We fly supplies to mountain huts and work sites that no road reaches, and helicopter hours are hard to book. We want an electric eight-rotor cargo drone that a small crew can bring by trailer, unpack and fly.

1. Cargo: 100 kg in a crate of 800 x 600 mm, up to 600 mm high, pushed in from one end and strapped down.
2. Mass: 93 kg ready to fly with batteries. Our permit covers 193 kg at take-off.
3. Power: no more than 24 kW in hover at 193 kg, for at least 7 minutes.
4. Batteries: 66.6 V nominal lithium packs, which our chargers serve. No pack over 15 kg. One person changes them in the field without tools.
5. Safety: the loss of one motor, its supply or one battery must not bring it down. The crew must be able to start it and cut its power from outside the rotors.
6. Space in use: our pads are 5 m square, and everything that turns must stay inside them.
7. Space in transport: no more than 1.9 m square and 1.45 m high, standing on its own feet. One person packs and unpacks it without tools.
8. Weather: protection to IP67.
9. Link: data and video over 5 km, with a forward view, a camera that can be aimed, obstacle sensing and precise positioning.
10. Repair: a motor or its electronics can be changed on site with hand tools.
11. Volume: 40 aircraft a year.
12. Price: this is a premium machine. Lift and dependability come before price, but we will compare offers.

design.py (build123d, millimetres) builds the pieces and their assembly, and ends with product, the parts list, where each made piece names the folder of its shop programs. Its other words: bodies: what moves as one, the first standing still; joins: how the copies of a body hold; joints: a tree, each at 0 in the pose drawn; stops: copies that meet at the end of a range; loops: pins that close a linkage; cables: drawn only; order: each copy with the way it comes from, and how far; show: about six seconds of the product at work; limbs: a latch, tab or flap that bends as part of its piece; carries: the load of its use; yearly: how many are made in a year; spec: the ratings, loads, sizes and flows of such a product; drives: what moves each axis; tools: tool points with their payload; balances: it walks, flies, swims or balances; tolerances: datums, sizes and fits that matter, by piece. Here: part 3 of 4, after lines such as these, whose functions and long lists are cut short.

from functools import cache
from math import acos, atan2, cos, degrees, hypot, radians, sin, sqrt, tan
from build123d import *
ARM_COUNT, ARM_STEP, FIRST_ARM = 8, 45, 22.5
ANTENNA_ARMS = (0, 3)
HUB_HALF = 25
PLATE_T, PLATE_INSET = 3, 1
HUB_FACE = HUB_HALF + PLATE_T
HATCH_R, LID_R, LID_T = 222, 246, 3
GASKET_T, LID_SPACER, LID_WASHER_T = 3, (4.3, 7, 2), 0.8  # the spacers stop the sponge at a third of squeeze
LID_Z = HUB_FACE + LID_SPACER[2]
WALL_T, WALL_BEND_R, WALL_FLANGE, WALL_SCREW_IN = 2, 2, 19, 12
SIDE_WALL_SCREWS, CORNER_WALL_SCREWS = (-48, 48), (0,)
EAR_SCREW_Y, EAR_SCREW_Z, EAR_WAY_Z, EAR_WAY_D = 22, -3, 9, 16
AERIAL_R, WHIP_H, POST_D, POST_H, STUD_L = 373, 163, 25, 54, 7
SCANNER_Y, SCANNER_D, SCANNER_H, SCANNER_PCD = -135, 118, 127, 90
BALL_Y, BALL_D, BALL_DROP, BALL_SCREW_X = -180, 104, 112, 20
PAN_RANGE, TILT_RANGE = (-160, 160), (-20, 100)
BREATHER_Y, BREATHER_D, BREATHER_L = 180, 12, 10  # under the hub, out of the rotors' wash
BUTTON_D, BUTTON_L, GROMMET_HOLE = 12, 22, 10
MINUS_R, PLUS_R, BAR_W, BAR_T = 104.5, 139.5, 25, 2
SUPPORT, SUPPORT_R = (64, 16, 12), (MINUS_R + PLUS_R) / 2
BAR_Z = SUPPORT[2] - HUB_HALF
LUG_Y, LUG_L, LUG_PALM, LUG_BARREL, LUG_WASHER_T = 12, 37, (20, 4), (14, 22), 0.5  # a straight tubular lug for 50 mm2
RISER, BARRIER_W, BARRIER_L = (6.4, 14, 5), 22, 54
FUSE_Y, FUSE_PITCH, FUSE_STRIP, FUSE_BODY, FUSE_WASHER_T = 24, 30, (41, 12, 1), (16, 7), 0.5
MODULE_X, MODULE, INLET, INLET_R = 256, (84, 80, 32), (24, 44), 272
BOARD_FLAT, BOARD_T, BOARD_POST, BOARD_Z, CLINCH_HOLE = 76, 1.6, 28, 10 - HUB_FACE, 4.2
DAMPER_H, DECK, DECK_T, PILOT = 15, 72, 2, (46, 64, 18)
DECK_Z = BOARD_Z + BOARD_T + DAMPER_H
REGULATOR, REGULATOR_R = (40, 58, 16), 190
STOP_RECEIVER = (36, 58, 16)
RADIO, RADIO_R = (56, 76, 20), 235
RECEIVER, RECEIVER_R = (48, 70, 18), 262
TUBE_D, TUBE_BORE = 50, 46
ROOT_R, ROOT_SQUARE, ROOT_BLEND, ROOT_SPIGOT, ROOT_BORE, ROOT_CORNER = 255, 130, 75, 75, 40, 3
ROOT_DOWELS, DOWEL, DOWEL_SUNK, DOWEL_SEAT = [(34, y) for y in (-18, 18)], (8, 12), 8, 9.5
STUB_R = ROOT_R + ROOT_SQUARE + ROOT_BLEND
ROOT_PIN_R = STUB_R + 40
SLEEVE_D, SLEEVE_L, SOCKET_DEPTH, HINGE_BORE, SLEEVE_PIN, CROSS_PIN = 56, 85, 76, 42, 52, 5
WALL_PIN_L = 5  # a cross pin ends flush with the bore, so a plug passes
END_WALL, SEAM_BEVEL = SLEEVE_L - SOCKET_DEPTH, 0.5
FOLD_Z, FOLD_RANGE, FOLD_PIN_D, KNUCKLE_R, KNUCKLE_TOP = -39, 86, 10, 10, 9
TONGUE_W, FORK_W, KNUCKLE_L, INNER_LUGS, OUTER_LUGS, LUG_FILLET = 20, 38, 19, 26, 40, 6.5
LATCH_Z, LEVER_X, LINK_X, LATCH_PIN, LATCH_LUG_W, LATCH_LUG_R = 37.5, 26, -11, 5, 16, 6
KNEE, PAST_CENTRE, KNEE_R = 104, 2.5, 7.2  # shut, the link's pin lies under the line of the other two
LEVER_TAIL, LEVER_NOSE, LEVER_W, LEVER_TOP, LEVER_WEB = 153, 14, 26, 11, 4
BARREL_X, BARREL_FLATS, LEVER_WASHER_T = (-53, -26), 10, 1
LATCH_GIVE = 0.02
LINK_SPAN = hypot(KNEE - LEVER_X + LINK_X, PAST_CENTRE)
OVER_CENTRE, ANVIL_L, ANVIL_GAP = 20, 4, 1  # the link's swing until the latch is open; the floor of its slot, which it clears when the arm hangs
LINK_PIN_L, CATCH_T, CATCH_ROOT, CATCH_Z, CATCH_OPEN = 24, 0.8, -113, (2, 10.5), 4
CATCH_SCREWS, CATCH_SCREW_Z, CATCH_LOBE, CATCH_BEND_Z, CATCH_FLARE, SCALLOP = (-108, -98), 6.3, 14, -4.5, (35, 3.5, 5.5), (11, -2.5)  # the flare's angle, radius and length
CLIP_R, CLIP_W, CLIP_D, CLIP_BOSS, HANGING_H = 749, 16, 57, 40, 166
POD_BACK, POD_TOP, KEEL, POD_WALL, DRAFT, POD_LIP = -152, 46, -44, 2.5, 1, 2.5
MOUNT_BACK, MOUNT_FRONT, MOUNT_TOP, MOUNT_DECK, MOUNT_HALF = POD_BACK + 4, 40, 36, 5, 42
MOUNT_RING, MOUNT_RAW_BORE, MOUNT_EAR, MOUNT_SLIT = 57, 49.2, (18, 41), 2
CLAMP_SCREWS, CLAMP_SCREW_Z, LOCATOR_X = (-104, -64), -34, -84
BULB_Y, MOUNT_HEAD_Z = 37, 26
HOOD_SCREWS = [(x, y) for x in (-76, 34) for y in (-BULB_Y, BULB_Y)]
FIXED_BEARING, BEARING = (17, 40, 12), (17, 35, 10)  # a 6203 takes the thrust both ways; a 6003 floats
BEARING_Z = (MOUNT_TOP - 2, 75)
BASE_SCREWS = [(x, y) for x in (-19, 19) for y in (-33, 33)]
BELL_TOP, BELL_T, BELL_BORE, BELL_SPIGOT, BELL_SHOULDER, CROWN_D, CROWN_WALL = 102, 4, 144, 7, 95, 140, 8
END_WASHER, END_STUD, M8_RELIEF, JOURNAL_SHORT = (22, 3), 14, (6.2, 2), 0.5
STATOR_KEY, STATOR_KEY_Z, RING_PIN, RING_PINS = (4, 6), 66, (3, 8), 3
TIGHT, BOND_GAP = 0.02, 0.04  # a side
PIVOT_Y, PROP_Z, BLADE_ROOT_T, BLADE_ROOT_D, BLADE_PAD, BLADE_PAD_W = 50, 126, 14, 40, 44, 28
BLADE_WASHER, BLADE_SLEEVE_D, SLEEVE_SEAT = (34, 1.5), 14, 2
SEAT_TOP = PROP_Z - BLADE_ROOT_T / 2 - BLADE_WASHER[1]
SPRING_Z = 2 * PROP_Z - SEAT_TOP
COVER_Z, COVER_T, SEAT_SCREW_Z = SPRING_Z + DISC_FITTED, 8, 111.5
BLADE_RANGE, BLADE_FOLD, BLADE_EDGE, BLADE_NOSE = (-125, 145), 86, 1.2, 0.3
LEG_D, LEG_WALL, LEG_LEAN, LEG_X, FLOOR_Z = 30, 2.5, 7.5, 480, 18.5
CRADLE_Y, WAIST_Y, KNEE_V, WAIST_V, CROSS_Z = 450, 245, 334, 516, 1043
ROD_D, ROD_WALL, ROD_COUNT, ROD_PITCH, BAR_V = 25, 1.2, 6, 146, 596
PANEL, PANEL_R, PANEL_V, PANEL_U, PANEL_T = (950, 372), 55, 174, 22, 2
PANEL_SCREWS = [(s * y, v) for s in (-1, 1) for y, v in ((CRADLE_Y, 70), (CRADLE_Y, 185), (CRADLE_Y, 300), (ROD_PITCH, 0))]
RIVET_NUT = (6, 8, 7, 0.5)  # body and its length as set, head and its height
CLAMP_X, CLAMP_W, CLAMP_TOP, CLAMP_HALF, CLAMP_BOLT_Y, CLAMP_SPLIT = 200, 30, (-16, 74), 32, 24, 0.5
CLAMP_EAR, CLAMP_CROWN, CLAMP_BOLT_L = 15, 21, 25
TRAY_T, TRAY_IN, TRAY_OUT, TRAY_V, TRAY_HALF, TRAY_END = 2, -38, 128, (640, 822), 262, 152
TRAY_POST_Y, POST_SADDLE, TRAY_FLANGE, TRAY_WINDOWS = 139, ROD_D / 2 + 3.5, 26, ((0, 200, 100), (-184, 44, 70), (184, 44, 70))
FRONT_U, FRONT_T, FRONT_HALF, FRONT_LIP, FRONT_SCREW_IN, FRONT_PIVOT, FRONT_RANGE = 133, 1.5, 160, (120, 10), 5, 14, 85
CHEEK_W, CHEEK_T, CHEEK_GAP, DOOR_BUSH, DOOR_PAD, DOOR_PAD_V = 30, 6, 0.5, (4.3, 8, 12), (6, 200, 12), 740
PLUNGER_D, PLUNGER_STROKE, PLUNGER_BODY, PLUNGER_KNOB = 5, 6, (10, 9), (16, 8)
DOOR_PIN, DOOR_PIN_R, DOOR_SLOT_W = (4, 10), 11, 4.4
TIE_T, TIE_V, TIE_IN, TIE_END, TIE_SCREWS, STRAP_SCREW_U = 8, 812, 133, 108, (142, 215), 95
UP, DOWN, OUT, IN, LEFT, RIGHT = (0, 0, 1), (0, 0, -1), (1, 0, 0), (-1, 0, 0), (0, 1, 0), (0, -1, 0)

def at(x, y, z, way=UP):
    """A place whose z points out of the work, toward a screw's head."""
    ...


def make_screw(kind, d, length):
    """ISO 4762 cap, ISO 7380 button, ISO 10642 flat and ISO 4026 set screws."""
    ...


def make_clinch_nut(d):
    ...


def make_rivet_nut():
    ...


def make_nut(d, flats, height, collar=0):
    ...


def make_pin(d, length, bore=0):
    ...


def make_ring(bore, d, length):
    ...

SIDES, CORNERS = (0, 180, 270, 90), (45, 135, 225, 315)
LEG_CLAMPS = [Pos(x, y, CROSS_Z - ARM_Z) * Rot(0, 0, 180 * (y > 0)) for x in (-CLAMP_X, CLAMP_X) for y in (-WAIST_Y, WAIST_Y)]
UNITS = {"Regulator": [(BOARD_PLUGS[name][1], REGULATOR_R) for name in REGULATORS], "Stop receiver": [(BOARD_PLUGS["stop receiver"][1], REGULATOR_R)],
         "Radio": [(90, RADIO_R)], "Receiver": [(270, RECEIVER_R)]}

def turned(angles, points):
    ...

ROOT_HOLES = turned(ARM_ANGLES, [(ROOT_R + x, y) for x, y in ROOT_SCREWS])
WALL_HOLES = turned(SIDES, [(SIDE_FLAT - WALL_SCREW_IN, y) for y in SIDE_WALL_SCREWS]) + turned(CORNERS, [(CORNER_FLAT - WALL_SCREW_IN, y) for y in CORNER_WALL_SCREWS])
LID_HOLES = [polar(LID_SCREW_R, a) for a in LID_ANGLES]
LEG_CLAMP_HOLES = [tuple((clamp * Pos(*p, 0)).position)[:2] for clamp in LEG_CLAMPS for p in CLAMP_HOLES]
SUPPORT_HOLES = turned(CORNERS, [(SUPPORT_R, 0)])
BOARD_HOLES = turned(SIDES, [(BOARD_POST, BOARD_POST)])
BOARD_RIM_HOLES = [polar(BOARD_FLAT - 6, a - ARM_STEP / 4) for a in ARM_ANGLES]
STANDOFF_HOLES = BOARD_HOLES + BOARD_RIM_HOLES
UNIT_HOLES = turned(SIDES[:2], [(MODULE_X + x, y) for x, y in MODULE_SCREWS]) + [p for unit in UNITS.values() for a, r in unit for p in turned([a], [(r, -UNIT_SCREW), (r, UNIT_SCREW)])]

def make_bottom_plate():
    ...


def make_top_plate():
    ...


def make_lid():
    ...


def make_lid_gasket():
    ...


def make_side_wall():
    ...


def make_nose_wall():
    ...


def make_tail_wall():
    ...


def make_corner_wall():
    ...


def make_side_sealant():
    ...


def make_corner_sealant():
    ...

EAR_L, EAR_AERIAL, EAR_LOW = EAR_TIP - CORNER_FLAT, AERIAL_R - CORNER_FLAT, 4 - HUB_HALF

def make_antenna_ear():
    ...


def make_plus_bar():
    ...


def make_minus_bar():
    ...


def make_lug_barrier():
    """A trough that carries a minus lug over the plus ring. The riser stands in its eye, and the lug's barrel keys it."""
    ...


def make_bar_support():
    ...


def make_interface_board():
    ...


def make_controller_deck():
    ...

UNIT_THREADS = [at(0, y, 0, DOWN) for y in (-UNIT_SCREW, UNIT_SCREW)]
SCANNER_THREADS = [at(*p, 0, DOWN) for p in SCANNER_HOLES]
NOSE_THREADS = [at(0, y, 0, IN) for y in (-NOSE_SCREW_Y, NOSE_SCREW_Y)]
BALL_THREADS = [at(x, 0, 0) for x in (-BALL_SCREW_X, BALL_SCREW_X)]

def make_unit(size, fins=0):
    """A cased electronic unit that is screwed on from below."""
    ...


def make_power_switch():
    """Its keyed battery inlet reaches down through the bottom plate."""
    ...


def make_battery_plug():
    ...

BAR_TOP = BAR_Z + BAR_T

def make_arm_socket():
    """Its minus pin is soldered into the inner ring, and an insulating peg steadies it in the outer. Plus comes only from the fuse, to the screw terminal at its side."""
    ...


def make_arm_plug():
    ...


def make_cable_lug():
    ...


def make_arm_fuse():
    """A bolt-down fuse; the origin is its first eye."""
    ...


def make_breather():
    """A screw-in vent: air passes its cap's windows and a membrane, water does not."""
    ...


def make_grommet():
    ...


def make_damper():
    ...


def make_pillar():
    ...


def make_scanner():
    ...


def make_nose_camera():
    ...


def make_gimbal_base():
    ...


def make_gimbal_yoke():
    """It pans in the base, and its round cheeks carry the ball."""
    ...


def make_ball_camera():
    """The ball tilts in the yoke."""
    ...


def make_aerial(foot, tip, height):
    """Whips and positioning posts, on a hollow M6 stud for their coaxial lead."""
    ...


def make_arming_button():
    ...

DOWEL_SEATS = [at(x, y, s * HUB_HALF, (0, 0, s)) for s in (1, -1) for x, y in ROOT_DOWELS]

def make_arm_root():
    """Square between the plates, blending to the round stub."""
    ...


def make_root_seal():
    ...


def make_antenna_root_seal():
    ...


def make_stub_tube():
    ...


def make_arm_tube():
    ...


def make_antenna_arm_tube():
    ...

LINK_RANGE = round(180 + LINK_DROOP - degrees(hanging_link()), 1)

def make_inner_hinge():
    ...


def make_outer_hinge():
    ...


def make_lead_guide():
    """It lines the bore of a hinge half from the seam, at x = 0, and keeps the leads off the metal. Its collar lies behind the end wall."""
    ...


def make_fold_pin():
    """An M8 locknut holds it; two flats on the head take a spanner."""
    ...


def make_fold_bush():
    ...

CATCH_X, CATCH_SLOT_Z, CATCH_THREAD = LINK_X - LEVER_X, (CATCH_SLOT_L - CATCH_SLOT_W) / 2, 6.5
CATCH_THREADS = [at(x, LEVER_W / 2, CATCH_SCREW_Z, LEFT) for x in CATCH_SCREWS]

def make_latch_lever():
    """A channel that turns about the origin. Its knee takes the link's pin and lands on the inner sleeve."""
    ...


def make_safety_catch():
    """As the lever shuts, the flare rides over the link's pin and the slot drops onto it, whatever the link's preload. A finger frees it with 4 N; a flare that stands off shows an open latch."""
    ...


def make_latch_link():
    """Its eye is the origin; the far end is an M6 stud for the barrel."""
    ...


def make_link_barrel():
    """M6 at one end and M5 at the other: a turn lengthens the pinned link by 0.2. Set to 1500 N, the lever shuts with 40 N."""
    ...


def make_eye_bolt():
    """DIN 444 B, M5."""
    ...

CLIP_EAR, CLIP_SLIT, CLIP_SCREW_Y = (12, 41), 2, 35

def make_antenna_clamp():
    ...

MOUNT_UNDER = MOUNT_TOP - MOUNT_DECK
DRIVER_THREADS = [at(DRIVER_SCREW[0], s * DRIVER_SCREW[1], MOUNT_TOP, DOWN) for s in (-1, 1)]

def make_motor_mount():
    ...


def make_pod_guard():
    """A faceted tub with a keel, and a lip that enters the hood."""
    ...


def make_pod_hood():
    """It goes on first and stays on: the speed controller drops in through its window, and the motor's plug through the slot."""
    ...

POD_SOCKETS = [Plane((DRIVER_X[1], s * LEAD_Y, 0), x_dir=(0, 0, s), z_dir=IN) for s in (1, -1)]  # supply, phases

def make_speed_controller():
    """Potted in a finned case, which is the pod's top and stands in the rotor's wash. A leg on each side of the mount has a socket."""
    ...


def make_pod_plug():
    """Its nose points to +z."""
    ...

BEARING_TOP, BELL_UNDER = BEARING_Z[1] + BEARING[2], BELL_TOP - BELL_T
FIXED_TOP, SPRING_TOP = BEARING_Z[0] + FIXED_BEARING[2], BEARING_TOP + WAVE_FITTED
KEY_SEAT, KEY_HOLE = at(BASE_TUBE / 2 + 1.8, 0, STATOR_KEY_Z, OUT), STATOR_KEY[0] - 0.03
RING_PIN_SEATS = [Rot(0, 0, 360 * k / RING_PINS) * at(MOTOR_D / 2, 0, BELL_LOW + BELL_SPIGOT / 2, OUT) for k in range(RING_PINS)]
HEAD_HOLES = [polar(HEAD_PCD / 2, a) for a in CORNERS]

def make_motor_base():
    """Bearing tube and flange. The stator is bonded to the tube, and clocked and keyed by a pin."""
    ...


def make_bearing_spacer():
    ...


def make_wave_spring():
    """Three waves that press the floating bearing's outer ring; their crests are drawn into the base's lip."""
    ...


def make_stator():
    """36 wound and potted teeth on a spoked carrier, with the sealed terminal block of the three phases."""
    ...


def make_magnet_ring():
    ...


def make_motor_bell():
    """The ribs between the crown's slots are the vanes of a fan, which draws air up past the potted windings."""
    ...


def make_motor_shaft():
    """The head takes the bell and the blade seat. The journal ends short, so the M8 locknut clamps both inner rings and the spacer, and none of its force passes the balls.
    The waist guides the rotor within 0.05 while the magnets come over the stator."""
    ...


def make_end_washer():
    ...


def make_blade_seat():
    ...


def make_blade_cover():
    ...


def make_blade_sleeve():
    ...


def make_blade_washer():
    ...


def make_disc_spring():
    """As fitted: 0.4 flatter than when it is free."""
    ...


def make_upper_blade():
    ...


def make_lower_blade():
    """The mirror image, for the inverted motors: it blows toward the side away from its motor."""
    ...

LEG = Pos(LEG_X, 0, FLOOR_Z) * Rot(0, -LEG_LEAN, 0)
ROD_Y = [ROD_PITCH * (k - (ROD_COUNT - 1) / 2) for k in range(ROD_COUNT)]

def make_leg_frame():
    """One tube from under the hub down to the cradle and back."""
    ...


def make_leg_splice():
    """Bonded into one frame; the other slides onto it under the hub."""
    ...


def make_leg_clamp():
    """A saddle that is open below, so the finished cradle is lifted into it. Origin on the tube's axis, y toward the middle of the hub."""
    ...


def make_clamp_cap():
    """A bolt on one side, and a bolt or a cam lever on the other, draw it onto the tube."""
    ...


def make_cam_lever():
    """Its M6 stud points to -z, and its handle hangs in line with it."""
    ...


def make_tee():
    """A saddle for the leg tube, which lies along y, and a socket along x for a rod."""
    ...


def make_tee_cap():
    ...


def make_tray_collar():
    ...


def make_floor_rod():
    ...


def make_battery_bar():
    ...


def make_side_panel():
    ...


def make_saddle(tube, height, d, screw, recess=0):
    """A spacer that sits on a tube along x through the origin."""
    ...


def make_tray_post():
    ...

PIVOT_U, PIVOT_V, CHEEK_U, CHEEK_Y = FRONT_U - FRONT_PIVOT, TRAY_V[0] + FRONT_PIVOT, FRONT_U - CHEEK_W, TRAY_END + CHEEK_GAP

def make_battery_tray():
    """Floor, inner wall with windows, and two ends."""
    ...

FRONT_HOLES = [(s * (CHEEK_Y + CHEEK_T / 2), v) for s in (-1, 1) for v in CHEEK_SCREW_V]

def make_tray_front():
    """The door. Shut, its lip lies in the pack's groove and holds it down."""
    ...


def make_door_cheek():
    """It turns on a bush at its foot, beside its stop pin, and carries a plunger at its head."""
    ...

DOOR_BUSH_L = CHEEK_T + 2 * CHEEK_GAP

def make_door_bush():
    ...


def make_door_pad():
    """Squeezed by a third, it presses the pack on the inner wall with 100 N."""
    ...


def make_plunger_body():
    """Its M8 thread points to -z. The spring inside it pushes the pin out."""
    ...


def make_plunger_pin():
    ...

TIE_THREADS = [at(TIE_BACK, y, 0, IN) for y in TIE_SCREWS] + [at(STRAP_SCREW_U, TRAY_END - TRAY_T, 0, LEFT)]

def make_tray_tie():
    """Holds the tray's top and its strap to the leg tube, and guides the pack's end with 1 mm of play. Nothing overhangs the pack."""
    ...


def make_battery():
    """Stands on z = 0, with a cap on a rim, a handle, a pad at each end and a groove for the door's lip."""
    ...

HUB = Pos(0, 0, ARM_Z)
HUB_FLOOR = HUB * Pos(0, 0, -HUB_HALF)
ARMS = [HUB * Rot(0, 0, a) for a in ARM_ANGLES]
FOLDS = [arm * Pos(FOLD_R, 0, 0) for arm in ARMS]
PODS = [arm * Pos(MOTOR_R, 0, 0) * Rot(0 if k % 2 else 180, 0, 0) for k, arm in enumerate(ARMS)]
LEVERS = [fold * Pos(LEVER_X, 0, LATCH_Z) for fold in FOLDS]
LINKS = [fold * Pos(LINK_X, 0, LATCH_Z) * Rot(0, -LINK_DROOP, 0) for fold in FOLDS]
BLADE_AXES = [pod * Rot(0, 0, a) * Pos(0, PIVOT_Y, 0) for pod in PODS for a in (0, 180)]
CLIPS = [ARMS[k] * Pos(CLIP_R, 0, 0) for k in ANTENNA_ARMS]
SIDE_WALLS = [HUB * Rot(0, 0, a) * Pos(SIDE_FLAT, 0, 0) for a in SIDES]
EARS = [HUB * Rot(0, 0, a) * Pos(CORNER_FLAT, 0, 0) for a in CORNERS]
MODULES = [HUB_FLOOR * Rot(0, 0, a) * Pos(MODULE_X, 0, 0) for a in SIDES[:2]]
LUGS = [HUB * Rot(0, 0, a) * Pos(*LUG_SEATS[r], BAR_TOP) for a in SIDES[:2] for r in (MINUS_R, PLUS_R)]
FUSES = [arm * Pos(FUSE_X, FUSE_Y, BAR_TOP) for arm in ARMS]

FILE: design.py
SCANNER, BALL = HUB * Pos(0, SCANNER_Y, LID_Z + LID_T), HUB * Pos(0, BALL_Y, -HUB_FACE)
CLAMP_BOLTS = [HUB * clamp * Plane((0, y, -CLAMP_EAR), x_dir=RIGHT, z_dir=DOWN).location for y in (-CLAMP_BOLT_Y, CLAMP_BOLT_Y) for clamp in LEG_CLAMPS]
LEGS = [Rot(0, 0, a) * LEG for a in (0, 180)]
TEES = ([Rot(0, 0, a) * Pos(LEG_X, y, FLOOR_Z) * Rot(0, 0, 180) for a in (0, 180) for y in ROD_Y]
        + [leg * Pos(0, s * WAIST_Y, BAR_V) * Rot(0, 0, -90 * s) * Rot(90, 0, 0) for leg in LEGS for s in (-1, 1)])
TIES = [leg * Pos(0, 0, TIE_V) * Rot(a, 0, 0) for leg in LEGS for a in (0, 180)]
POSTS = [leg * Pos(0, s * TRAY_POST_Y, BAR_V) * Rot(0, 0, 90) for leg in LEGS for s in (-1, 1)]
DOOR_PIVOTS, DOOR_LOCKS = ([leg * at(PIVOT_U, s * TRAY_END, v, (0, s, 0)) for leg in LEGS for s in (-1, 1)] for v in (PIVOT_V, TIE_V))
PANEL_SEATS = [leg * Plane((0, y, v), x_dir=UP if v else LEFT, z_dir=OUT).location for leg in LEGS for y, v in PANEL_SCREWS]
WALLS = [(wall, SIDE_WALL_SCREWS) for wall in SIDE_WALLS] + [(wall, CORNER_WALL_SCREWS) for wall in EARS]


def over(points, z):
    return [HUB * at(*p, z) for p in points]


def under(points):
    return [HUB * at(*p, -HUB_FACE, DOWN) for p in points]


def each(frames, *places):
    return [frame * place for frame in frames for place in places]


def wall_pins(x, across):
    return [at(x, s * (across / 2 - WALL_PIN_L), 0, (0, s, 0)) for s in (-1, 1)]


PLACES = {
    "Bottom plate": over([(0, 0)], -HUB_FACE), "Top plate": over([(0, 0)], HUB_HALF), "Lid gasket": over([(0, 0)], HUB_FACE), "Lid": over([(0, 0)], LID_Z),
    "Lid spacer": over(LID_HOLES, HUB_FACE), "Lid washer": over(LID_HOLES, LID_Z + LID_T), "Lid screw": over(LID_HOLES, LID_Z + LID_T + LID_WASHER_T),
    "Pillar": over(LID_HOLES, -HUB_HALF), "Pillar screw": under(LID_HOLES),
    "Wall nut": [wall * at(-WALL_SCREW_IN, y, s * (HUB_HALF - WALL_T), (0, 0, -s)) for wall, screws in WALLS for y in screws for s in (-1, 1)],
    "Side wall": SIDE_WALLS[:2], "Nose wall": SIDE_WALLS[2:3], "Tail wall": SIDE_WALLS[3:], "Corner wall": EARS, "Wall screw": under(WALL_HOLES) + over(WALL_HOLES, HUB_FACE),
    "Side sealant": SIDE_WALLS, "Corner sealant": EARS, "Breather": under([(0, BREATHER_Y)]), "Breather nut": over([(0, BREATHER_Y)], -HUB_HALF),
    "Grommet": each(EARS, at(0, 0, EAR_WAY_Z, OUT)), "Antenna ear": EARS, "Ear screw": each(EARS, *[at(-WALL_T, y, EAR_SCREW_Z, IN) for y in (-EAR_SCREW_Y, EAR_SCREW_Y)]),
    "Whip antenna": each(EARS[:2], Pos(EAR_AERIAL, 0, HUB_HALF)), "Positioning antenna": each(EARS[2:], Pos(EAR_AERIAL, 0, HUB_HALF)),
    "Scanner": [SCANNER], "Scanner screw": [SCANNER * p * Pos(0, 0, LID_T) for p in SCANNER_THREADS],
    "Nose camera": SIDE_WALLS[2:3], "Nose screw": [SIDE_WALLS[2] * p * Pos(0, 0, WALL_T) for p in NOSE_THREADS],
    "Gimbal base": [BALL], "Gimbal yoke": [BALL], "Ball camera": [BALL], "Ball screw": [BALL * p * Pos(0, 0, PLATE_T) for p in BALL_THREADS],
    "Arming button": [SIDE_WALLS[3] * at(0, 0, 0, OUT)], "Button nut": [SIDE_WALLS[3] * at(-WALL_T, 0, 0, IN)],
    "Bar support": [HUB_FLOOR * Rot(0, 0, a) * Pos(SUPPORT_R, 0, 0) for a in CORNERS], "Support screw": under(SUPPORT_HOLES),
    "Plus bar": over([(0, 0)], BAR_Z), "Minus bar": over([(0, 0)], BAR_Z), "Lug riser": LUGS, "Lug barrier": LUGS[::2], "Cable lug": each(LUGS, Pos(0, 0, RISER[2])),
    "Lug nut": each(LUGS, at(0, 0, -BAR_T, DOWN)), "Lug washer": each(LUGS, Pos(0, 0, RISER[2] + LUG_PALM[1])), "Lug screw": each(LUGS, Pos(0, 0, RISER[2] + LUG_PALM[1] + LUG_WASHER_T)),
    "Arm fuse": FUSES, "Fuse nut": each(FUSES, at(0, 0, -BAR_T, DOWN)), "Fuse washer": each(FUSES, *[Pos(x, 0, FUSE_STRIP[2]) for x in (0, FUSE_PITCH)]),
    "Fuse screw": each(FUSES, *[Pos(x, 0, FUSE_STRIP[2] + FUSE_WASHER_T) for x in (0, FUSE_PITCH)]),
    "Bar screw": over(turned(CORNERS, [(MINUS_R, 0), (PLUS_R, 0)]), BAR_TOP),
    "Arm socket": ARMS, "Arm plug": ARMS, "Power switch": MODULES, "Battery plug": each(MODULES, Pos(INLET_R - MODULE_X, 0, -PLATE_T - 3)),
    **{name: [HUB_FLOOR * Rot(0, 0, a) * Pos(r, 0, 0) for a, r in spots] for name, spots in UNITS.items()}, "Unit screw": under(UNIT_HOLES),
    "Board standoff": over(STANDOFF_HOLES, -HUB_FACE), "Interface board": over([(0, 0)], BOARD_Z), "Board screw": over(BOARD_RIM_HOLES, BOARD_Z + BOARD_T),
    "Damper": over(BOARD_HOLES, BOARD_Z + BOARD_T),
    "Controller deck": over([(0, 0)], DECK_Z), "Deck screw": over(BOARD_HOLES, DECK_Z + DECK_T), "Flight controller": over([(0, 0)], DECK_Z + DECK_T),
    "Controller screw": [HUB * Pos(0, 0, DECK_Z) * p for p in UNIT_THREADS],
    "Arm root": each(ARMS, Pos(ROOT_R, 0, 0)), "Root screw": under(ROOT_HOLES) + over(ROOT_HOLES, HUB_FACE), "Stub tube": each(ARMS, Pos(STUB_R, 0, 0)),
    "Root seal": [arm * Pos(ROOT_R, 0, 0) for k, arm in enumerate(ARMS) if k not in ANTENNA_ARMS], "Antenna root seal": [ARMS[k] * Pos(ROOT_R, 0, 0) for k in ANTENNA_ARMS],
    "Root dowel": each(ARMS, *[Pos(ROOT_R, 0, 0) * p * Pos(0, 0, -DOWEL_SUNK) for p in DOWEL_SEATS]),
    "Root pin": each(ARMS, *wall_pins(ROOT_PIN_R, TUBE_D)), "Inner hinge": FOLDS, "Outer hinge": FOLDS, "Lead guide": each(FOLDS, Rot(0, 0, 180), Rot(0, 0, 0)),
    "Stub pin": each(FOLDS, *wall_pins(-SLEEVE_PIN, SLEEVE_D)), "Arm pin": each(FOLDS, *wall_pins(SLEEVE_PIN, SLEEVE_D)),
    "Fold bush": each(FOLDS, *[at(0, s * TONGUE_W / 2, FOLD_Z, (0, s, 0)) for s in (-1, 1)]),
    "Fold pin": each(FOLDS, at(0, FORK_W / 2, FOLD_Z, LEFT)), "Fold nut": each(FOLDS, at(0, -FORK_W / 2, FOLD_Z, RIGHT)),
    "Latch lever": LEVERS, "Lever pin": each(LEVERS, at(0, -LEVER_W / 2, 0, LEFT), at(-KNEE, -LEVER_W / 2, -PAST_CENTRE, LEFT)),
    "Lever washer": each(LEVERS, *[at(0, s * (LATCH_LUG_W / 2 + 0.05), 0, (0, s, 0)) for s in (-1, 1)]),
    "Safety catch": LEVERS, "Catch screw": each(LEVERS, *[p * Pos(0, 0, CATCH_T) for p in CATCH_THREADS]),

    "Latch link": LINKS, "Link barrel": LINKS, "Eye bolt": each(LINKS, Pos(-LINK_SPAN, 0, 0)), "Link nut": each(LINKS, at(BARREL_X[0], 0, 0, IN)),
    "Barrel nut": each(LINKS, at(BARREL_X[1], 0, 0, OUT)), "Link pin": each(FOLDS, at(LINK_X, -LATCH_LUG_W / 2, LATCH_Z, LEFT)),
    "Arm tube": [fold * Pos(END_WALL, 0, 0) for k, fold in enumerate(FOLDS) if k not in ANTENNA_ARMS], "Antenna arm tube": [FOLDS[k] * Pos(END_WALL, 0, 0) for k in ANTENNA_ARMS],
    "Antenna clamp": CLIPS, "Antenna clamp screw": each(CLIPS, at(0, CLIP_SCREW_Y, -CLIP_EAR[0] / 2, DOWN)), "Hanging antenna": each(CLIPS, at(0, 0, -CLIP_BOSS, DOWN)),
    "Motor mount": PODS, "Mount screw": each(PODS, *[at(x, MOUNT_EAR[0] / 2, CLAMP_SCREW_Z, LEFT) for x in CLAMP_SCREWS]), "Locating screw": each(PODS, Pos(LOCATOR_X, 0, TUBE_BORE / 2 + 12)),
    "Speed controller": PODS, "Speed controller screw": each(PODS, *[p * Pos(0, 0, MOUNT_TOP - MOUNT_HEAD_Z) for p in DRIVER_THREADS]),
    "Supply plug": each(PODS, POD_SOCKETS[0].location), "Phase plug": each(PODS, POD_SOCKETS[1].location),
    "Pod guard": PODS, "Keel screw": each(PODS, at(0, 0, KEEL, DOWN)), "Pod hood": PODS, "Cover screw": each(PODS, *[Pos(*p, POD_TOP) for p in HOOD_SCREWS]),
    "Motor base": PODS, "Motor screw": each(PODS, *[at(*p, MOUNT_UNDER, DOWN) for p in BASE_SCREWS]), "Stator": PODS,
    "Stator key": each(PODS, KEY_SEAT * Pos(0, 0, -STATOR_KEY[1])), "Ring pin": each(PODS, *[p * Pos(0, 0, -RING_PIN[1]) for p in RING_PIN_SEATS]),
    "Fixed bearing outer ring": each(PODS, Pos(0, 0, BEARING_Z[0])), "Fixed bearing inner ring": each(PODS, Pos(0, 0, BEARING_Z[0])),
    "Bearing outer ring": each(PODS, Pos(0, 0, BEARING_Z[1])), "Bearing inner ring": each(PODS, Pos(0, 0, BEARING_Z[1])), "Wave spring": each(PODS, Pos(0, 0, BEARING_TOP)),
    "Bearing spacer": each(PODS, Pos(0, 0, FIXED_TOP)), "Motor shaft": PODS, "Motor bell": PODS, "Magnet ring": PODS,
    "End washer": each(PODS, at(0, 0, BEARING_Z[0], DOWN)), "End nut": each(PODS, at(0, 0, BEARING_Z[0] - END_WASHER[1], DOWN)),
    "Blade seat": each(PODS, Pos(0, 0, BELL_TOP)), "Seat screw": each(PODS, *[Pos(*p, SEAT_SCREW_Z) for p in HEAD_HOLES]), "Blade cover": each(PODS, Pos(0, 0, COVER_Z)),
    "Blade sleeve": each(BLADE_AXES, Pos(0, 0, SEAT_TOP - SLEEVE_SEAT)), "Blade washer": each(BLADE_AXES, Pos(0, 0, SEAT_TOP), Pos(0, 0, SPRING_Z - BLADE_WASHER[1])),
    "Disc spring": each(BLADE_AXES, Pos(0, 0, SPRING_Z)), "Blade bolt": each(BLADE_AXES, Pos(0, 0, COVER_Z + COVER_T)),
    "Upper blade": [axis * Pos(0, 0, PROP_Z) for k, axis in enumerate(BLADE_AXES) if k // 2 % 2], "Lower blade": [axis * Pos(0, 0, PROP_Z) for k, axis in enumerate(BLADE_AXES) if not k // 2 % 2],
    "Leg clamp": each([HUB], *LEG_CLAMPS), "Leg clamp screw": over(LEG_CLAMP_HOLES, -HUB_HALF),
    "Clamp cap": each([HUB], *LEG_CLAMPS), "Cam lever": CLAMP_BOLTS[:4:3], "Leg clamp bolt": CLAMP_BOLTS[1:3] + CLAMP_BOLTS[4:],
    "Leg frame": [Rot(0, 0, a) for a in (0, 180)], "Leg splice": [at(0, y, CROSS_Z, IN) for y in (-WAIST_Y, WAIST_Y)],
    "Tee": TEES, "Tee cap": TEES, "Tee bolt": each(TEES, at(-FLOOR_Z, 0, 0, IN)), "Floor rod": [Pos(0, y, FLOOR_Z) for y in ROD_Y], "Battery bar": each(LEGS, Pos(0, 0, BAR_V) * Rot(0, 0, 90)),
    "Side panel": each(LEGS, Plane((PANEL_U, 0, PANEL_V), x_dir=LEFT, z_dir=OUT).location), "Panel spacer": PANEL_SEATS,
    "Rivet nut": each(PANEL_SEATS, Pos(0, 0, LEG_D / 2)), "Panel screw": each(PANEL_SEATS, Pos(0, 0, PANEL_U + PANEL_T)),
    "Battery tray": LEGS, "Tray post": POSTS, "Post saddle": each(POSTS, Rot(180, 0, 0)), "Post bolt": each(POSTS, at(0, 0, -POST_SADDLE, DOWN)),
    "Post nut": each(POSTS, Pos(0, 0, TRAY_V[0] + TRAY_T - BAR_V)),
    "Tray tie": TIES, "Tie screw": each(TIES, *[p * Pos(0, 0, TRAY_T) for p in TIE_THREADS]),
    "Tray collar": each(TIES, Pos(0, WAIST_Y, 0) * Rot(0, 0, 180) * Rot(90, 0, 0)), "Collar bolt": each(TIES, at(FLOOR_Z, WAIST_Y, 0, OUT)),
    "Tray nut": each(DOOR_PIVOTS, at(0, 0, -TRAY_T, DOWN)), "Door bush": DOOR_PIVOTS, "Front screw": each(DOOR_PIVOTS, Pos(0, 0, DOOR_BUSH_L + 1)),
    "Tray front": LEGS, "Door pad": each(LEGS, Pos(FRONT_U, 0, DOOR_PAD_V)), "Door cheek": each(LEGS, *[Pos(0, s * (CHEEK_Y + CHEEK_T / 2), 0) for s in (-1, 1)]),
    "Cheek screw": each(LEGS, *[at(FRONT_U + FRONT_T, y, v, OUT) for y, v in FRONT_HOLES]),
    "Plunger body": each(DOOR_LOCKS, Pos(0, 0, CHEEK_GAP + CHEEK_T)), "Plunger pin": each(DOOR_LOCKS, Pos(0, 0, CHEEK_GAP + CHEEK_T)),
    "Door pin": [leg * at(PIVOT_U - DOOR_PIN_R, s * (CHEEK_Y + CHEEK_T - DOOR_PIN[1]), PIVOT_V, (0, s, 0)) for leg in LEGS for s in (-1, 1)],
    "Battery": each(LEGS, Pos(0, 0, TRAY_V[0] + TRAY_T)),
}

if __name__ == "__main__":
    assembly = Compound(children=[
        *[place * make_bottom_plate() for place in PLACES["Bottom plate"]],  # Bottom plate
        *[place * make_top_plate() for place in PLACES["Top plate"]],  # Top plate
        *[place * make_lid_gasket() for place in PLACES["Lid gasket"]],  # Lid gasket
        *[place * make_lid() for place in PLACES["Lid"]],  # Lid
        *[place * make_ring(*LID_SPACER) for place in PLACES["Lid spacer"]],  # Lid spacer
        *[place * make_ring(4.3, 9, LID_WASHER_T) for place in PLACES["Lid washer"]],  # Lid washer
        *[place * make_screw("button", 4, 16) for place in PLACES["Lid screw"]],  # Lid screw
        *[place * make_pillar() for place in PLACES["Pillar"]],  # Pillar
        *[place * make_screw("button", 4, 10) for place in PLACES["Pillar screw"]],  # Pillar screw
        *[place * make_side_wall() for place in PLACES["Side wall"]],  # Side wall
        *[place * make_nose_wall() for place in PLACES["Nose wall"]],  # Nose wall
        *[place * make_tail_wall() for place in PLACES["Tail wall"]],  # Tail wall
        *[place * make_corner_wall() for place in PLACES["Corner wall"]],  # Corner wall
        *[place * make_clinch_nut(4) for place in PLACES["Wall nut"]],  # Wall nut
        *[place * make_screw("button", 4, 8) for place in PLACES["Wall screw"]],  # Wall screw
        *[place * make_side_sealant() for place in PLACES["Side sealant"]],  # Side sealant
        *[place * make_corner_sealant() for place in PLACES["Corner sealant"]],  # Corner sealant
        *[place * make_breather() for place in PLACES["Breather"]],  # Breather
        *[place * make_nut(BREATHER_D, 18, 6) for place in PLACES["Breather nut"]],  # Breather nut
        *[place * make_grommet() for place in PLACES["Grommet"]],  # Grommet
        *[place * make_antenna_ear() for place in PLACES["Antenna ear"]],  # Antenna ear
        *[place * make_screw("cap", 4, 10) for place in PLACES["Ear screw"]],  # Ear screw
        *[place * make_aerial(11, 8, WHIP_H) for place in PLACES["Whip antenna"]],  # Whip antenna
        *[place * make_aerial(POST_D, POST_D - 1, POST_H) for place in PLACES["Positioning antenna"]],  # Positioning antenna
        *[place * make_scanner() for place in PLACES["Scanner"]],  # Scanner
        *[place * make_screw("button", 4, 10) for place in PLACES["Scanner screw"]],  # Scanner screw
        *[place * make_nose_camera() for place in PLACES["Nose camera"]],  # Nose camera
        *[place * make_screw("cap", 4, 8) for place in PLACES["Nose screw"]],  # Nose screw
        *[place * make_gimbal_base() for place in PLACES["Gimbal base"]],  # Gimbal base
        *[place * make_gimbal_yoke() for place in PLACES["Gimbal yoke"]],  # Gimbal yoke
        *[place * make_ball_camera() for place in PLACES["Ball camera"]],  # Ball camera
        *[place * make_screw("cap", 4, 10) for place in PLACES["Ball screw"]],  # Ball screw
        *[place * make_arming_button() for place in PLACES["Arming button"]],  # Arming button
        *[place * make_nut(BUTTON_D, 18, 6) for place in PLACES["Button nut"]],  # Button nut
        *[place * make_bar_support() for place in PLACES["Bar support"]],  # Bar support
        *[place * make_screw("button", 4, 14) for place in PLACES["Support screw"]],  # Support screw
        *[place * make_plus_bar() for place in PLACES["Plus bar"]],  # Plus bar
        *[place * make_minus_bar() for place in PLACES["Minus bar"]],  # Minus bar
        *[place * make_ring(*RISER) for place in PLACES["Lug riser"]],  # Lug riser
        *[place * make_lug_barrier() for place in PLACES["Lug barrier"]],  # Lug barrier
        *[place * make_cable_lug() for place in PLACES["Cable lug"]],  # Cable lug
        *[place * make_clinch_nut(6) for place in PLACES["Lug nut"]],  # Lug nut
        *[place * make_ring(6.4, 12, LUG_WASHER_T) for place in PLACES["Lug washer"]],  # Lug washer
        *[place * make_screw("cap", 6, 16) for place in PLACES["Lug screw"]],  # Lug screw
        *[place * make_arm_fuse() for place in PLACES["Arm fuse"]],  # Arm fuse
        *[place * make_clinch_nut(5) for place in PLACES["Fuse nut"]],  # Fuse nut
        *[place * make_ring(5.3, 10, FUSE_WASHER_T) for place in PLACES["Fuse washer"]],  # Fuse washer
        *[place * make_screw("cap", 5, 8) for place in PLACES["Fuse screw"]],  # Fuse screw
        *[place * make_screw("cap", 4, 10) for place in PLACES["Bar screw"]],  # Bar screw
        *[place * make_arm_socket() for place in PLACES["Arm socket"]],  # Arm socket
        *[place * make_arm_plug() for place in PLACES["Arm plug"]],  # Arm plug
        *[place * make_power_switch() for place in PLACES["Power switch"]],  # Power switch
        *[place * make_battery_plug() for place in PLACES["Battery plug"]],  # Battery plug
        *[place * make_unit(REGULATOR, 6) for place in PLACES["Regulator"]],  # Regulator
        *[place * make_unit(STOP_RECEIVER) for place in PLACES["Stop receiver"]],  # Stop receiver
        *[place * make_unit(RADIO, 8) for place in PLACES["Radio"]],  # Radio
        *[place * make_unit(RECEIVER) for place in PLACES["Receiver"]],  # Receiver
        *[place * make_screw("button", 4, 10) for place in PLACES["Unit screw"]],  # Unit screw
        *[place * make_ring(3, CLINCH_HOLE, 10) for place in PLACES["Board standoff"]],  # Board standoff
        *[place * make_interface_board() for place in PLACES["Interface board"]],  # Interface board
        *[place * make_screw("button", 3, 6) for place in PLACES["Board screw"]],  # Board screw
        *[place * make_damper() for place in PLACES["Damper"]],  # Damper
        *[place * make_controller_deck() for place in PLACES["Controller deck"]],  # Controller deck
        *[place * make_screw("button", 3, 6) for place in PLACES["Deck screw"]],  # Deck screw
        *[place * make_unit(PILOT) for place in PLACES["Flight controller"]],  # Flight controller
        *[place * make_screw("button", 4, 8) for place in PLACES["Controller screw"]],  # Controller screw
        *[place * make_arm_root() for place in PLACES["Arm root"]],  # Arm root
        *[place * make_screw("button", 5, 12) for place in PLACES["Root screw"]],  # Root screw
        *[place * make_pin(*DOWEL) for place in PLACES["Root dowel"]],  # Root dowel
        *[place * make_root_seal() for place in PLACES["Root seal"]],  # Root seal
        *[place * make_antenna_root_seal() for place in PLACES["Antenna root seal"]],  # Antenna root seal
        *[place * make_stub_tube() for place in PLACES["Stub tube"]],  # Stub tube
        *[place * make_pin(CROSS_PIN + 2 * TIGHT, WALL_PIN_L, 3) for place in PLACES["Root pin"]],  # Root pin
        *[place * make_inner_hinge() for place in PLACES["Inner hinge"]],  # Inner hinge
        *[place * make_outer_hinge() for place in PLACES["Outer hinge"]],  # Outer hinge
        *[place * make_lead_guide() for place in PLACES["Lead guide"]],  # Lead guide
        *[place * make_pin(CROSS_PIN + 2 * TIGHT, WALL_PIN_L, 3) for place in PLACES["Stub pin"]],  # Stub pin
        *[place * make_pin(CROSS_PIN + 2 * TIGHT, WALL_PIN_L, 3) for place in PLACES["Arm pin"]],  # Arm pin
        *[place * make_fold_bush() for place in PLACES["Fold bush"]],  # Fold bush
        *[place * make_fold_pin() for place in PLACES["Fold pin"]],  # Fold pin
        *[place * make_nut(8, 13, 6.8, 2.4) for place in PLACES["Fold nut"]],  # Fold nut
        *[place * make_latch_lever() for place in PLACES["Latch lever"]],  # Latch lever
        *[place * make_pin(LATCH_PIN, LEVER_W) for place in PLACES["Lever pin"]],  # Lever pin
        *[place * make_ring(5.3, 10, LEVER_WASHER_T) for place in PLACES["Lever washer"]],  # Lever washer
        *[place * make_safety_catch() for place in PLACES["Safety catch"]],  # Safety catch
        *[place * make_screw("button", 3, 6) for place in PLACES["Catch screw"]],  # Catch screw
        *[place * make_latch_link() for place in PLACES["Latch link"]],  # Latch link
        *[place * make_link_barrel() for place in PLACES["Link barrel"]],  # Link barrel
        *[place * make_eye_bolt() for place in PLACES["Eye bolt"]],  # Eye bolt
        *[place * make_nut(6, 10, 3) for place in PLACES["Barrel nut"]],  # Barrel nut
        *[place * make_nut(5, 8, 2.5) for place in PLACES["Link nut"]],  # Link nut
        *[place * make_pin(LATCH_PIN, LINK_PIN_L) for place in PLACES["Link pin"]],  # Link pin
        *[place * make_arm_tube() for place in PLACES["Arm tube"]],  # Arm tube
        *[place * make_antenna_arm_tube() for place in PLACES["Antenna arm tube"]],  # Antenna arm tube
        *[place * make_antenna_clamp() for place in PLACES["Antenna clamp"]],  # Antenna clamp
        *[place * make_screw("cap", 4, 12) for place in PLACES["Antenna clamp screw"]],  # Antenna clamp screw
        *[place * make_aerial(13, 11, HANGING_H) for place in PLACES["Hanging antenna"]],  # Hanging antenna
        *[place * make_motor_mount() for place in PLACES["Motor mount"]],  # Motor mount
        *[place * make_screw("cap", 5, 18) for place in PLACES["Mount screw"]],  # Mount screw
        *[place * make_screw("set", 5, 12) for place in PLACES["Locating screw"]],  # Locating screw
        *[place * make_speed_controller() for place in PLACES["Speed controller"]],  # Speed controller
        *[place * make_screw("cap", 4, 16) for place in PLACES["Speed controller screw"]],  # Speed controller screw
        *[place * make_pod_plug() for place in PLACES["Supply plug"]],  # Supply plug
        *[place * make_pod_plug() for place in PLACES["Phase plug"]],  # Phase plug
        *[place * make_pod_guard() for place in PLACES["Pod guard"]],  # Pod guard
        *[place * make_screw("flat", 4, 12) for place in PLACES["Keel screw"]],  # Keel screw
        *[place * make_pod_hood() for place in PLACES["Pod hood"]],  # Pod hood
        *[place * make_screw("button", 4, 20) for place in PLACES["Cover screw"]],  # Cover screw
        *[place * make_motor_base() for place in PLACES["Motor base"]],  # Motor base
        *[place * make_screw("cap", 6, 14) for place in PLACES["Motor screw"]],  # Motor screw
        *[place * make_stator() for place in PLACES["Stator"]],  # Stator
        *[place * make_pin(*STATOR_KEY) for place in PLACES["Stator key"]],  # Stator key
        *[place * make_ring(24.4, *FIXED_BEARING[1:]) for place in PLACES["Fixed bearing outer ring"]],  # Fixed bearing outer ring
        *[place * make_ring(FIXED_BEARING[0], 24.4, FIXED_BEARING[2]) for place in PLACES["Fixed bearing inner ring"]],  # Fixed bearing inner ring
        *[place * make_ring(22.8, *BEARING[1:]) for place in PLACES["Bearing outer ring"]],  # Bearing outer ring
        *[place * make_ring(BEARING[0], 22.8, BEARING[2]) for place in PLACES["Bearing inner ring"]],  # Bearing inner ring
        *[place * make_wave_spring() for place in PLACES["Wave spring"]],  # Wave spring
        *[place * make_bearing_spacer() for place in PLACES["Bearing spacer"]],  # Bearing spacer
        *[place * make_motor_shaft() for place in PLACES["Motor shaft"]],  # Motor shaft
        *[place * make_motor_bell() for place in PLACES["Motor bell"]],  # Motor bell
        *[place * make_magnet_ring() for place in PLACES["Magnet ring"]],  # Magnet ring
        *[place * make_pin(RING_PIN[0] + 2 * TIGHT, RING_PIN[1], 1.8) for place in PLACES["Ring pin"]],  # Ring pin
        *[place * make_end_washer() for place in PLACES["End washer"]],  # End washer
        *[place * make_nut(8, 13, 6.8, 2.4) for place in PLACES["End nut"]],  # End nut
        *[place * make_blade_seat() for place in PLACES["Blade seat"]],  # Blade seat
        *[place * make_screw("cap", 5, 20) for place in PLACES["Seat screw"]],  # Seat screw
        *[place * make_blade_cover() for place in PLACES["Blade cover"]],  # Blade cover
        *[place * make_blade_sleeve() for place in PLACES["Blade sleeve"]],  # Blade sleeve
        *[place * make_blade_washer() for place in PLACES["Blade washer"]],  # Blade washer
        *[place * make_disc_spring() for place in PLACES["Disc spring"]],  # Disc spring
        *[place * make_screw("flat", 8, 40) for place in PLACES["Blade bolt"]],  # Blade bolt
        *[place * make_upper_blade() for place in PLACES["Upper blade"]],  # Upper blade
        *[place * make_lower_blade() for place in PLACES["Lower blade"]],  # Lower blade
        *[place * make_leg_clamp() for place in PLACES["Leg clamp"]],  # Leg clamp
        *[place * make_screw("cap", 5, 12) for place in PLACES["Leg clamp screw"]],  # Leg clamp screw
        *[place * make_clamp_cap() for place in PLACES["Clamp cap"]],  # Clamp cap
        *[place * make_cam_lever() for place in PLACES["Cam lever"]],  # Cam lever
        *[place * make_screw("cap", 6, CLAMP_BOLT_L) for place in PLACES["Leg clamp bolt"]],  # Leg clamp bolt
        *[place * make_leg_frame() for place in PLACES["Leg frame"]],  # Leg frame
        *[place * make_leg_splice() for place in PLACES["Leg splice"]],  # Leg splice
        *[place * make_tee() for place in PLACES["Tee"]],  # Tee
        *[place * make_tee_cap() for place in PLACES["Tee cap"]],  # Tee cap
        *[place * make_screw("button", 5, 45) for place in PLACES["Tee bolt"]],  # Tee bolt
        *[place * make_floor_rod() for place in PLACES["Floor rod"]],  # Floor rod
        *[place * make_battery_bar() for place in PLACES["Battery bar"]],  # Battery bar
        *[place * make_side_panel() for place in PLACES["Side panel"]],  # Side panel
        *[place * make_saddle(LEG_D, PANEL_U, 14, 4, RIVET_NUT[2] + 0.4) for place in PLACES["Panel spacer"]],  # Panel spacer
        *[place * make_rivet_nut() for place in PLACES["Rivet nut"]],  # Rivet nut
        *[place * make_screw("button", 4, 20) for place in PLACES["Panel screw"]],  # Panel screw
        *[place * make_battery_tray() for place in PLACES["Battery tray"]],  # Battery tray
        *[place * make_tray_post() for place in PLACES["Tray post"]],  # Tray post
        *[place * make_saddle(ROD_D, POST_SADDLE, 18, 5) for place in PLACES["Post saddle"]],  # Post saddle
        *[place * make_screw("cap", 5, 70) for place in PLACES["Post bolt"]],  # Post bolt
        *[place * make_nut(5, 8, 4.7, 1.5) for place in PLACES["Post nut"]],  # Post nut
        *[place * make_tray_tie() for place in PLACES["Tray tie"]],  # Tray tie
        *[place * make_screw("button", 4, 10) for place in PLACES["Tie screw"]],  # Tie screw
        *[place * make_tray_collar() for place in PLACES["Tray collar"]],  # Tray collar
        *[place * make_screw("cap", 4, 45) for place in PLACES["Collar bolt"]],  # Collar bolt
        *[place * make_clinch_nut(4) for place in PLACES["Tray nut"]],  # Tray nut
        *[place * make_tray_front() for place in PLACES["Tray front"]],  # Tray front
        *[place * make_door_pad() for place in PLACES["Door pad"]],  # Door pad
        *[place * make_door_cheek() for place in PLACES["Door cheek"]],  # Door cheek
        *[place * make_screw("button", 3, 8) for place in PLACES["Cheek screw"]],  # Cheek screw
        *[place * make_plunger_body() for place in PLACES["Plunger body"]],  # Plunger body
        *[place * make_plunger_pin() for place in PLACES["Plunger pin"]],  # Plunger pin
        *[place * make_door_bush() for place in PLACES["Door bush"]],  # Door bush
        *[place * make_pin(*DOOR_PIN) for place in PLACES["Door pin"]],  # Door pin
        *[place * make_screw("button", 4, 14) for place in PLACES["Front screw"]],  # Front screw
        *[place * make_battery() for place in PLACES["Battery"]],  # Battery
    ])


# ---- The product ----
ALU, HARD_ALU, SHEET_ALU, STAINLESS, LAMINATE = "aluminium 6061-T6", "aluminium 7075-T6", "aluminium 5052-H32", "stainless steel 303", "phenolic laminate"
PIN_STEEL = "alloy steel 42CrMo4"  # as sold, tempered to 30 HRC
BLACK, CARBON, TUBE, BLADE_GREY = "#161616 plastic", "#454545 plastic", "#202020 plastic", "#686868 plastic"
ANODISED, PLATE_GREY, RIM, LEG_GREY, DARK_STEEL = "#1e1e1e aluminium", "#454545 aluminium", "#707070 aluminium", "#3e3e3e aluminium", "blackened steel"
ALL_ARMS = range(ARM_COUNT)
GIMBAL = "pan and tilt gimbal camera with two motors, 12 V 8 W, IP67, with base seal"
PLUNGER = "indexing plunger M8 with 5 mm pin, spring and rest position, stainless"
PROPELLER_BLADE = "carbon and epoxy folding blade for a 59 x 20 in propeller, {}, rated 2400 rpm, root ground to 14 with a bonded steel bush, in balanced pairs"


def made(folder, material, finish, **more):
    return {"folder": folder, "material": material, "finish": finish, **more}


def bought(what, finish, grams, **more):
    return {"bought": what, "finish": finish, "grams": grams, **more}


def names(piece, part=0, parts=1):
    """The names of a piece's copies, or of one of so many equal shares of them."""
    count = len(PLACES[piece]) // parts
    return [f"{piece}-{part * count + k + 1}" for k in range(count)]


def on_arm(k, *pieces):
    return [name for piece in pieces for name in names(piece, k, ARM_COUNT)]


def one(piece, k):
    return on_arm(k, piece)[0]


def either(piece, k):
    """An arm's copy of a piece that has a second form for the arms with an antenna."""
    plain = [j for j in ALL_ARMS if j not in ANTENNA_ARMS]
    return f"{piece}-{plain.index(k) + 1}" if k in plain else f"Antenna {piece.lower()}-{ANTENNA_ARMS.index(k) + 1}"


def tube_of(k):
    return either("Arm tube", k)


def blades_of(k):
    return names("Upper blade" if k % 2 else "Lower blade", k // 2, ARM_COUNT // 2)


def point(place, *p):
    return [round(v, 3) for v in (place * Pos(*p)).position]


def heading(place, way):
    return [round(v, 6) for v in ((place * Pos(*way)).position - place.position).normalized()]


def place_of(copy):
    piece, _, number = copy.rpartition("-")
    return PLACES[piece][int(number) - 1]


def put(copies, way=UP, travel=30):
    """Steps that bring copies in along a direction of their own; those that come the same way share a step."""
    steps = {}
    for copy in names(copies) if isinstance(copies, str) else copies:
        steps.setdefault(tuple(heading(place_of(copy), way)), []).append(copy)
    return [{"put": group, "from": list(way), "travel": travel} for way, group in steps.items()]


def moves(frame, path):
    """Straight moves that are given in a frame."""
    return [list((frame * Pos(*p)).position - frame.position) for p in path]


def aside(name, first, steps, way, travel, path=None):
    """A group that is built on its first copy and then brought in along a direction of that copy."""
    place = place_of(first)
    move = {"path": moves(place, path)} if path else {"from": heading(place, way), "travel": travel}
    return [{"group": name, "steps": [{"put": [first]}, *steps]}, {"put": ["@" + name], **move}]


# Every screw without a lock nut or spring washer takes thread locker, which the joins leave out
bodies, joints, loops, stops, limbs, drives, joins = {"frame": ["Bottom plate-1"]}, [], [], [], [], [], []

for k in ALL_ARMS:
    n, across, shaft = k + 1, heading(FOLDS[k], LEFT), heading(PODS[k], UP)
    arm, lever, link, catch, rotor = f"arm {n}", f"lever {n}", f"link {n}", f"catch {n}", f"rotor {n}"
    inner_guide, outer_guide = on_arm(k, "Lead guide")
    aerial = [f"{piece}-{ANTENNA_ARMS.index(k) + 1}" for piece in ("Antenna clamp", "Antenna clamp screw", "Hanging antenna") if k in ANTENNA_ARMS]
    bodies[arm] = [tube_of(k), outer_guide, *aerial, *on_arm(k, "Outer hinge", "Arm pin", "Fold pin", "Fold nut", "Motor mount", "Mount screw", "Locating screw", "Speed controller", "Speed controller screw",
                   "Supply plug", "Phase plug", "Pod guard", "Keel screw", "Pod hood", "Cover screw", "Motor base", "Motor screw", "Stator key", "Stator", "Fixed bearing outer ring", "Bearing outer ring", "Wave spring")]
    bodies[lever] = on_arm(k, "Latch lever", "Lever pin", "Lever washer", "Safety catch", "Catch screw")
    bodies[link] = on_arm(k, "Latch link", "Link barrel", "Eye bolt", "Link nut", "Barrel nut")
    bodies[rotor] = on_arm(k, "Motor bell", "Magnet ring", "Ring pin", "Motor shaft", "Fixed bearing inner ring", "Bearing spacer", "Bearing inner ring", "End washer", "End nut", "Blade seat", "Seat screw",
                           "Blade cover", "Blade sleeve", "Blade washer", "Disc spring", "Blade bolt")
    stowed, leaf_root = {f"blade {n}a": BLADE_FOLD, f"blade {n}b": -BLADE_FOLD, catch: CATCH_OPEN}, CATCH_SCREWS[1] + 4
    limbs.append({"name": catch, "of": one("Safety catch", k), "box": [[leaf_root, LEVER_W / 2 - 1, -15], [CATCH_X + CATCH_LOBE, LEVER_W, LEVER_TOP + 1]],
                  "at": point(LEVERS[k], leaf_root, (LEVER_W + CATCH_T) / 2, CATCH_SCREW_Z), "axis": list(UP), "range": [0, CATCH_OPEN]})
    joints += [{"name": f"fold {n}", "type": "hinge", "on": "frame", "moves": arm, "at": point(FOLDS[k], 0, 0, FOLD_Z), "axis": across, "range": [-LATCH_GIVE, FOLD_RANGE], "after": {**stowed, link: OVER_CENTRE}},
               {"name": lever, "type": "hinge", "on": arm, "moves": lever, "at": point(LEVERS[k], 0, 0, 0), "axis": across},
               {"name": link, "type": "hinge", "on": "frame", "moves": link, "at": point(LINKS[k], 0, 0, 0), "axis": across, "range": [0, LINK_RANGE], "after": stowed},
               {"name": rotor, "type": "hinge", "on": arm, "moves": rotor, "at": point(PODS[k], 0, 0, PROP_Z), "axis": shaft}]
    loops.append({"between": [link, lever], "at": point(LEVERS[k], -KNEE, 0, -PAST_CENTRE), "axis": across})
    stops += [{"joint": f"fold {n}", "at": angle, "between": on_arm(k, "Outer hinge", "Inner hinge")} for angle in (0, FOLD_RANGE)]
    stops += [{"joint": link, "at": angle, "between": on_arm(k, piece, "Inner hinge")} for angle, piece in ((0, "Latch lever"), (LINK_RANGE, "Outer hinge"))]
    drives.append({"joint": rotor, "by": on_arm(k, "Stator", "Magnet ring"), "rated": 20, "peak": 35, "speed": 2200 * 6, "brake": False})
    for j, copy in enumerate(blades_of(k)):
        name = f"blade {n}{'ab'[j]}"
        bodies[name] = [copy]
        joints.append({"name": name, "type": "hinge", "on": rotor, "moves": name, "at": point(BLADE_AXES[2 * k + j], 0, 0, PROP_Z), "axis": shaft, "range": list(BLADE_RANGE),
                       "holds_by": [on_arm(k, "Blade washer")[2 * j + 1], copy]})
    joins += [[one("Stub tube", k), one(piece, k), "glue"] for piece in ("Arm root", "Inner hinge")]
    joins += [[tube_of(k), one("Outer hinge", k), "glue"], [tube_of(k), one("Motor mount", k), "clamp"], *[[tube_of(k), copy, "clamp"] for copy in aerial[:1]]]
    joins += [[inner_guide, one("Inner hinge", k), "glue"], [outer_guide, one("Outer hinge", k), "glue"]]
    joins += [[copy, one(host, k), "press"] for piece, host in (("Root pin", "Arm root"), ("Root dowel", "Arm root"), ("Stub pin", "Inner hinge"), ("Arm pin", "Outer hinge"), ("Fold bush", "Inner hinge"),
              ("Link pin", "Inner hinge"), ("Lever pin", "Latch lever"), ("Stator key", "Motor base"), ("Ring pin", "Motor bell"), ("Fixed bearing outer ring", "Motor base"),
              ("Fixed bearing inner ring", "Motor shaft"), ("Bearing inner ring", "Motor shaft")) for copy in on_arm(k, piece)]
    joins += [[dowel, "Top plate-1" if j < len(ROOT_DOWELS) else "Bottom plate-1", "press"] for j, dowel in enumerate(on_arm(k, "Root dowel"))]
    joins.append([either("Root seal", k), one("Arm root", k), "press"])
    joins += [[*on_arm(k, *pair), "press"] for pair in (("Arm plug", "Arm socket"), ("Supply plug", "Speed controller"), ("Phase plug", "Speed controller"))]  # the plugs also latch
    joins += [[*on_arm(k, *pair), "glue"] for pair in (("Stator", "Motor base"), ("Magnet ring", "Motor bell"))]  # retaining compound for 180 C; the pins back it up
    joins.append([one("Arm socket", k), "Minus bar-1", "solder"])
bodies["yoke"], bodies["ball"] = names("Gimbal yoke"), names("Ball camera")
for name, on, body, axis, limits, pair in (("camera pan", "frame", "yoke", UP, PAN_RANGE, ("Gimbal base", "Gimbal yoke")), ("camera tilt", "yoke", "ball", OUT, TILT_RANGE, ("Gimbal yoke", "Ball camera"))):
    joints.append({"name": name, "type": "hinge", "on": on, "moves": body, "at": point(BALL, 0, 0, -BALL_DROP), "axis": list(axis), "range": list(limits)})
    drives.append({"joint": name, "by": [f"{piece}-1" for piece in pair], "rated": 0.1, "peak": 0.2, "speed": 120, "brake": False})
for k, leg in enumerate(LEGS):
    door, front, tray, pad, pack = f"door {k + 1}", *[f"{piece}-{k + 1}" for piece in ("Tray front", "Battery tray", "Door pad", "Battery")]
    plungers = {f"plunger {k + 1}{side}": pair for side, pair in zip("ab", zip(names("Plunger body", k, 2), names("Plunger pin", k, 2)))}
    bodies[door] = [front, pad, *[copy for piece in ("Door cheek", "Cheek screw", "Door pin", "Plunger body") for copy in names(piece, k, 2)]]
    joints.append({"name": door, "type": "hinge", "on": "frame", "moves": door, "at": point(leg, PIVOT_U, 0, PIVOT_V), "axis": heading(leg, LEFT), "range": [0, FRONT_RANGE],
                   "after": dict.fromkeys(plungers, PLUNGER_STROKE), "holds_by": [names("Plunger pin", k, 2)[0], tray]})
    stops += [{"joint": door, "at": 0, "between": [pad, pack]}, {"joint": door, "at": FRONT_RANGE, "between": [names("Door pin", k, 2)[0], tray]}]
    joins += [[pad, front, "glue"], [pack, tray, "rests"]]  # with the door open, the pack only stands in its tray
    for name, (body, pin) in plungers.items():
        bodies[name] = [pin]
        joints.append({"name": name, "type": "slide", "on": door, "moves": name, "at": point(place_of(pin), 0, 0, 0), "axis": heading(place_of(pin), UP), "range": [0, PLUNGER_STROKE], "holds_by": [body, pin]})
joins += [[pin, cheek, "press"] for pin, cheek in zip(names("Door pin"), names("Door cheek"))]
joins += [[copy, "Bottom plate-1", "press"] for copy in names("Board standoff")]
joins += [[plug, unit, "press"] for plug, unit in zip(names("Battery plug"), names("Power switch"))]  # these plugs also latch
wall_nuts = iter(names("Wall nut"))
WALL_NUTS = {wall: [next(wall_nuts) for _ in range(2 * len(screws))] for wall, (_, screws) in zip(names("Side wall") + names("Nose wall") + names("Tail wall") + names("Corner wall"), WALLS)}
CLINCHED = {**WALL_NUTS, "Minus bar-1": names("Lug nut")[::2], "Plus bar-1": names("Lug nut")[1::2] + names("Fuse nut"), **{tray: names("Tray nut", k, 2) for k, tray in enumerate(names("Battery tray"))}}
joins += [[bead, wall, "glue"] for bead, wall in zip(names("Side sealant") + names("Corner sealant"), WALL_NUTS)]
joins += [[nut, sheet, "press"] for sheet, copies in CLINCHED.items() for nut in copies]
joins += [[nut, leg, "crimp"] for k, leg in enumerate(names("Leg frame")) for nut in names("Rivet nut", k, 2)]
joins += [[splice, "Leg frame-1", "glue"] for splice in names("Leg splice")]
joins += [[half, f"Leg frame-{2 - k // 2}", "clamp"] for piece in ("Leg clamp", "Clamp cap") for k, half in enumerate(names(piece))]
FLOOR_TEES, BAR_TEES = names("Tee")[:2 * ROD_COUNT], names("Tee")[2 * ROD_COUNT:]
ROD_TEES = dict(zip(names("Floor rod"), zip(FLOOR_TEES, FLOOR_TEES[::-1])))
joins += [[tee, rod_copy, "glue"] for rod_copy, tees in ROD_TEES.items() for tee in tees]
joins += [[tee, f"Battery bar-{k // 2 + 1}", "glue"] for k, tee in enumerate(BAR_TEES)]


def with_nuts(sheet, way, travel, steps=(), path=None):
    """A sheet piece takes its clinch nuts, and what else is named, before it goes in."""
    return aside(sheet.lower(), sheet, [*put(CLINCHED[sheet], UP, 10), *steps], way, travel, path)


def capped(tees):
    """The caps and bolts of some tees."""
    return put([tee.replace("Tee", "Tee cap") for tee in tees], IN) + put([tee.replace("Tee", "Tee bolt") for tee in tees], UP, 50)


# The hub, from the bottom plate up. Standoffs, dowels and fixed screws are set wet, in the sealant of the beads
order = [{"put": ["Bottom plate-1"]}, *put("Board standoff", DOWN), *put("Leg clamp", DOWN), *put("Leg clamp screw"), *put("Breather"), *put("Breather nut"),
         *put("Arm root", UP, 60), *put(names("Root screw", 0, 2)), *put("Pillar"), *put("Pillar screw")]
order += with_nuts("Side wall-1", UP, 60) + with_nuts("Side wall-2", UP, 60)
order += with_nuts("Nose wall-1", UP, 60, [*put("Nose camera", OUT), *put("Nose screw")])
order += with_nuts("Tail wall-1", UP, 60, [*put("Arming button"), *put("Button nut")])
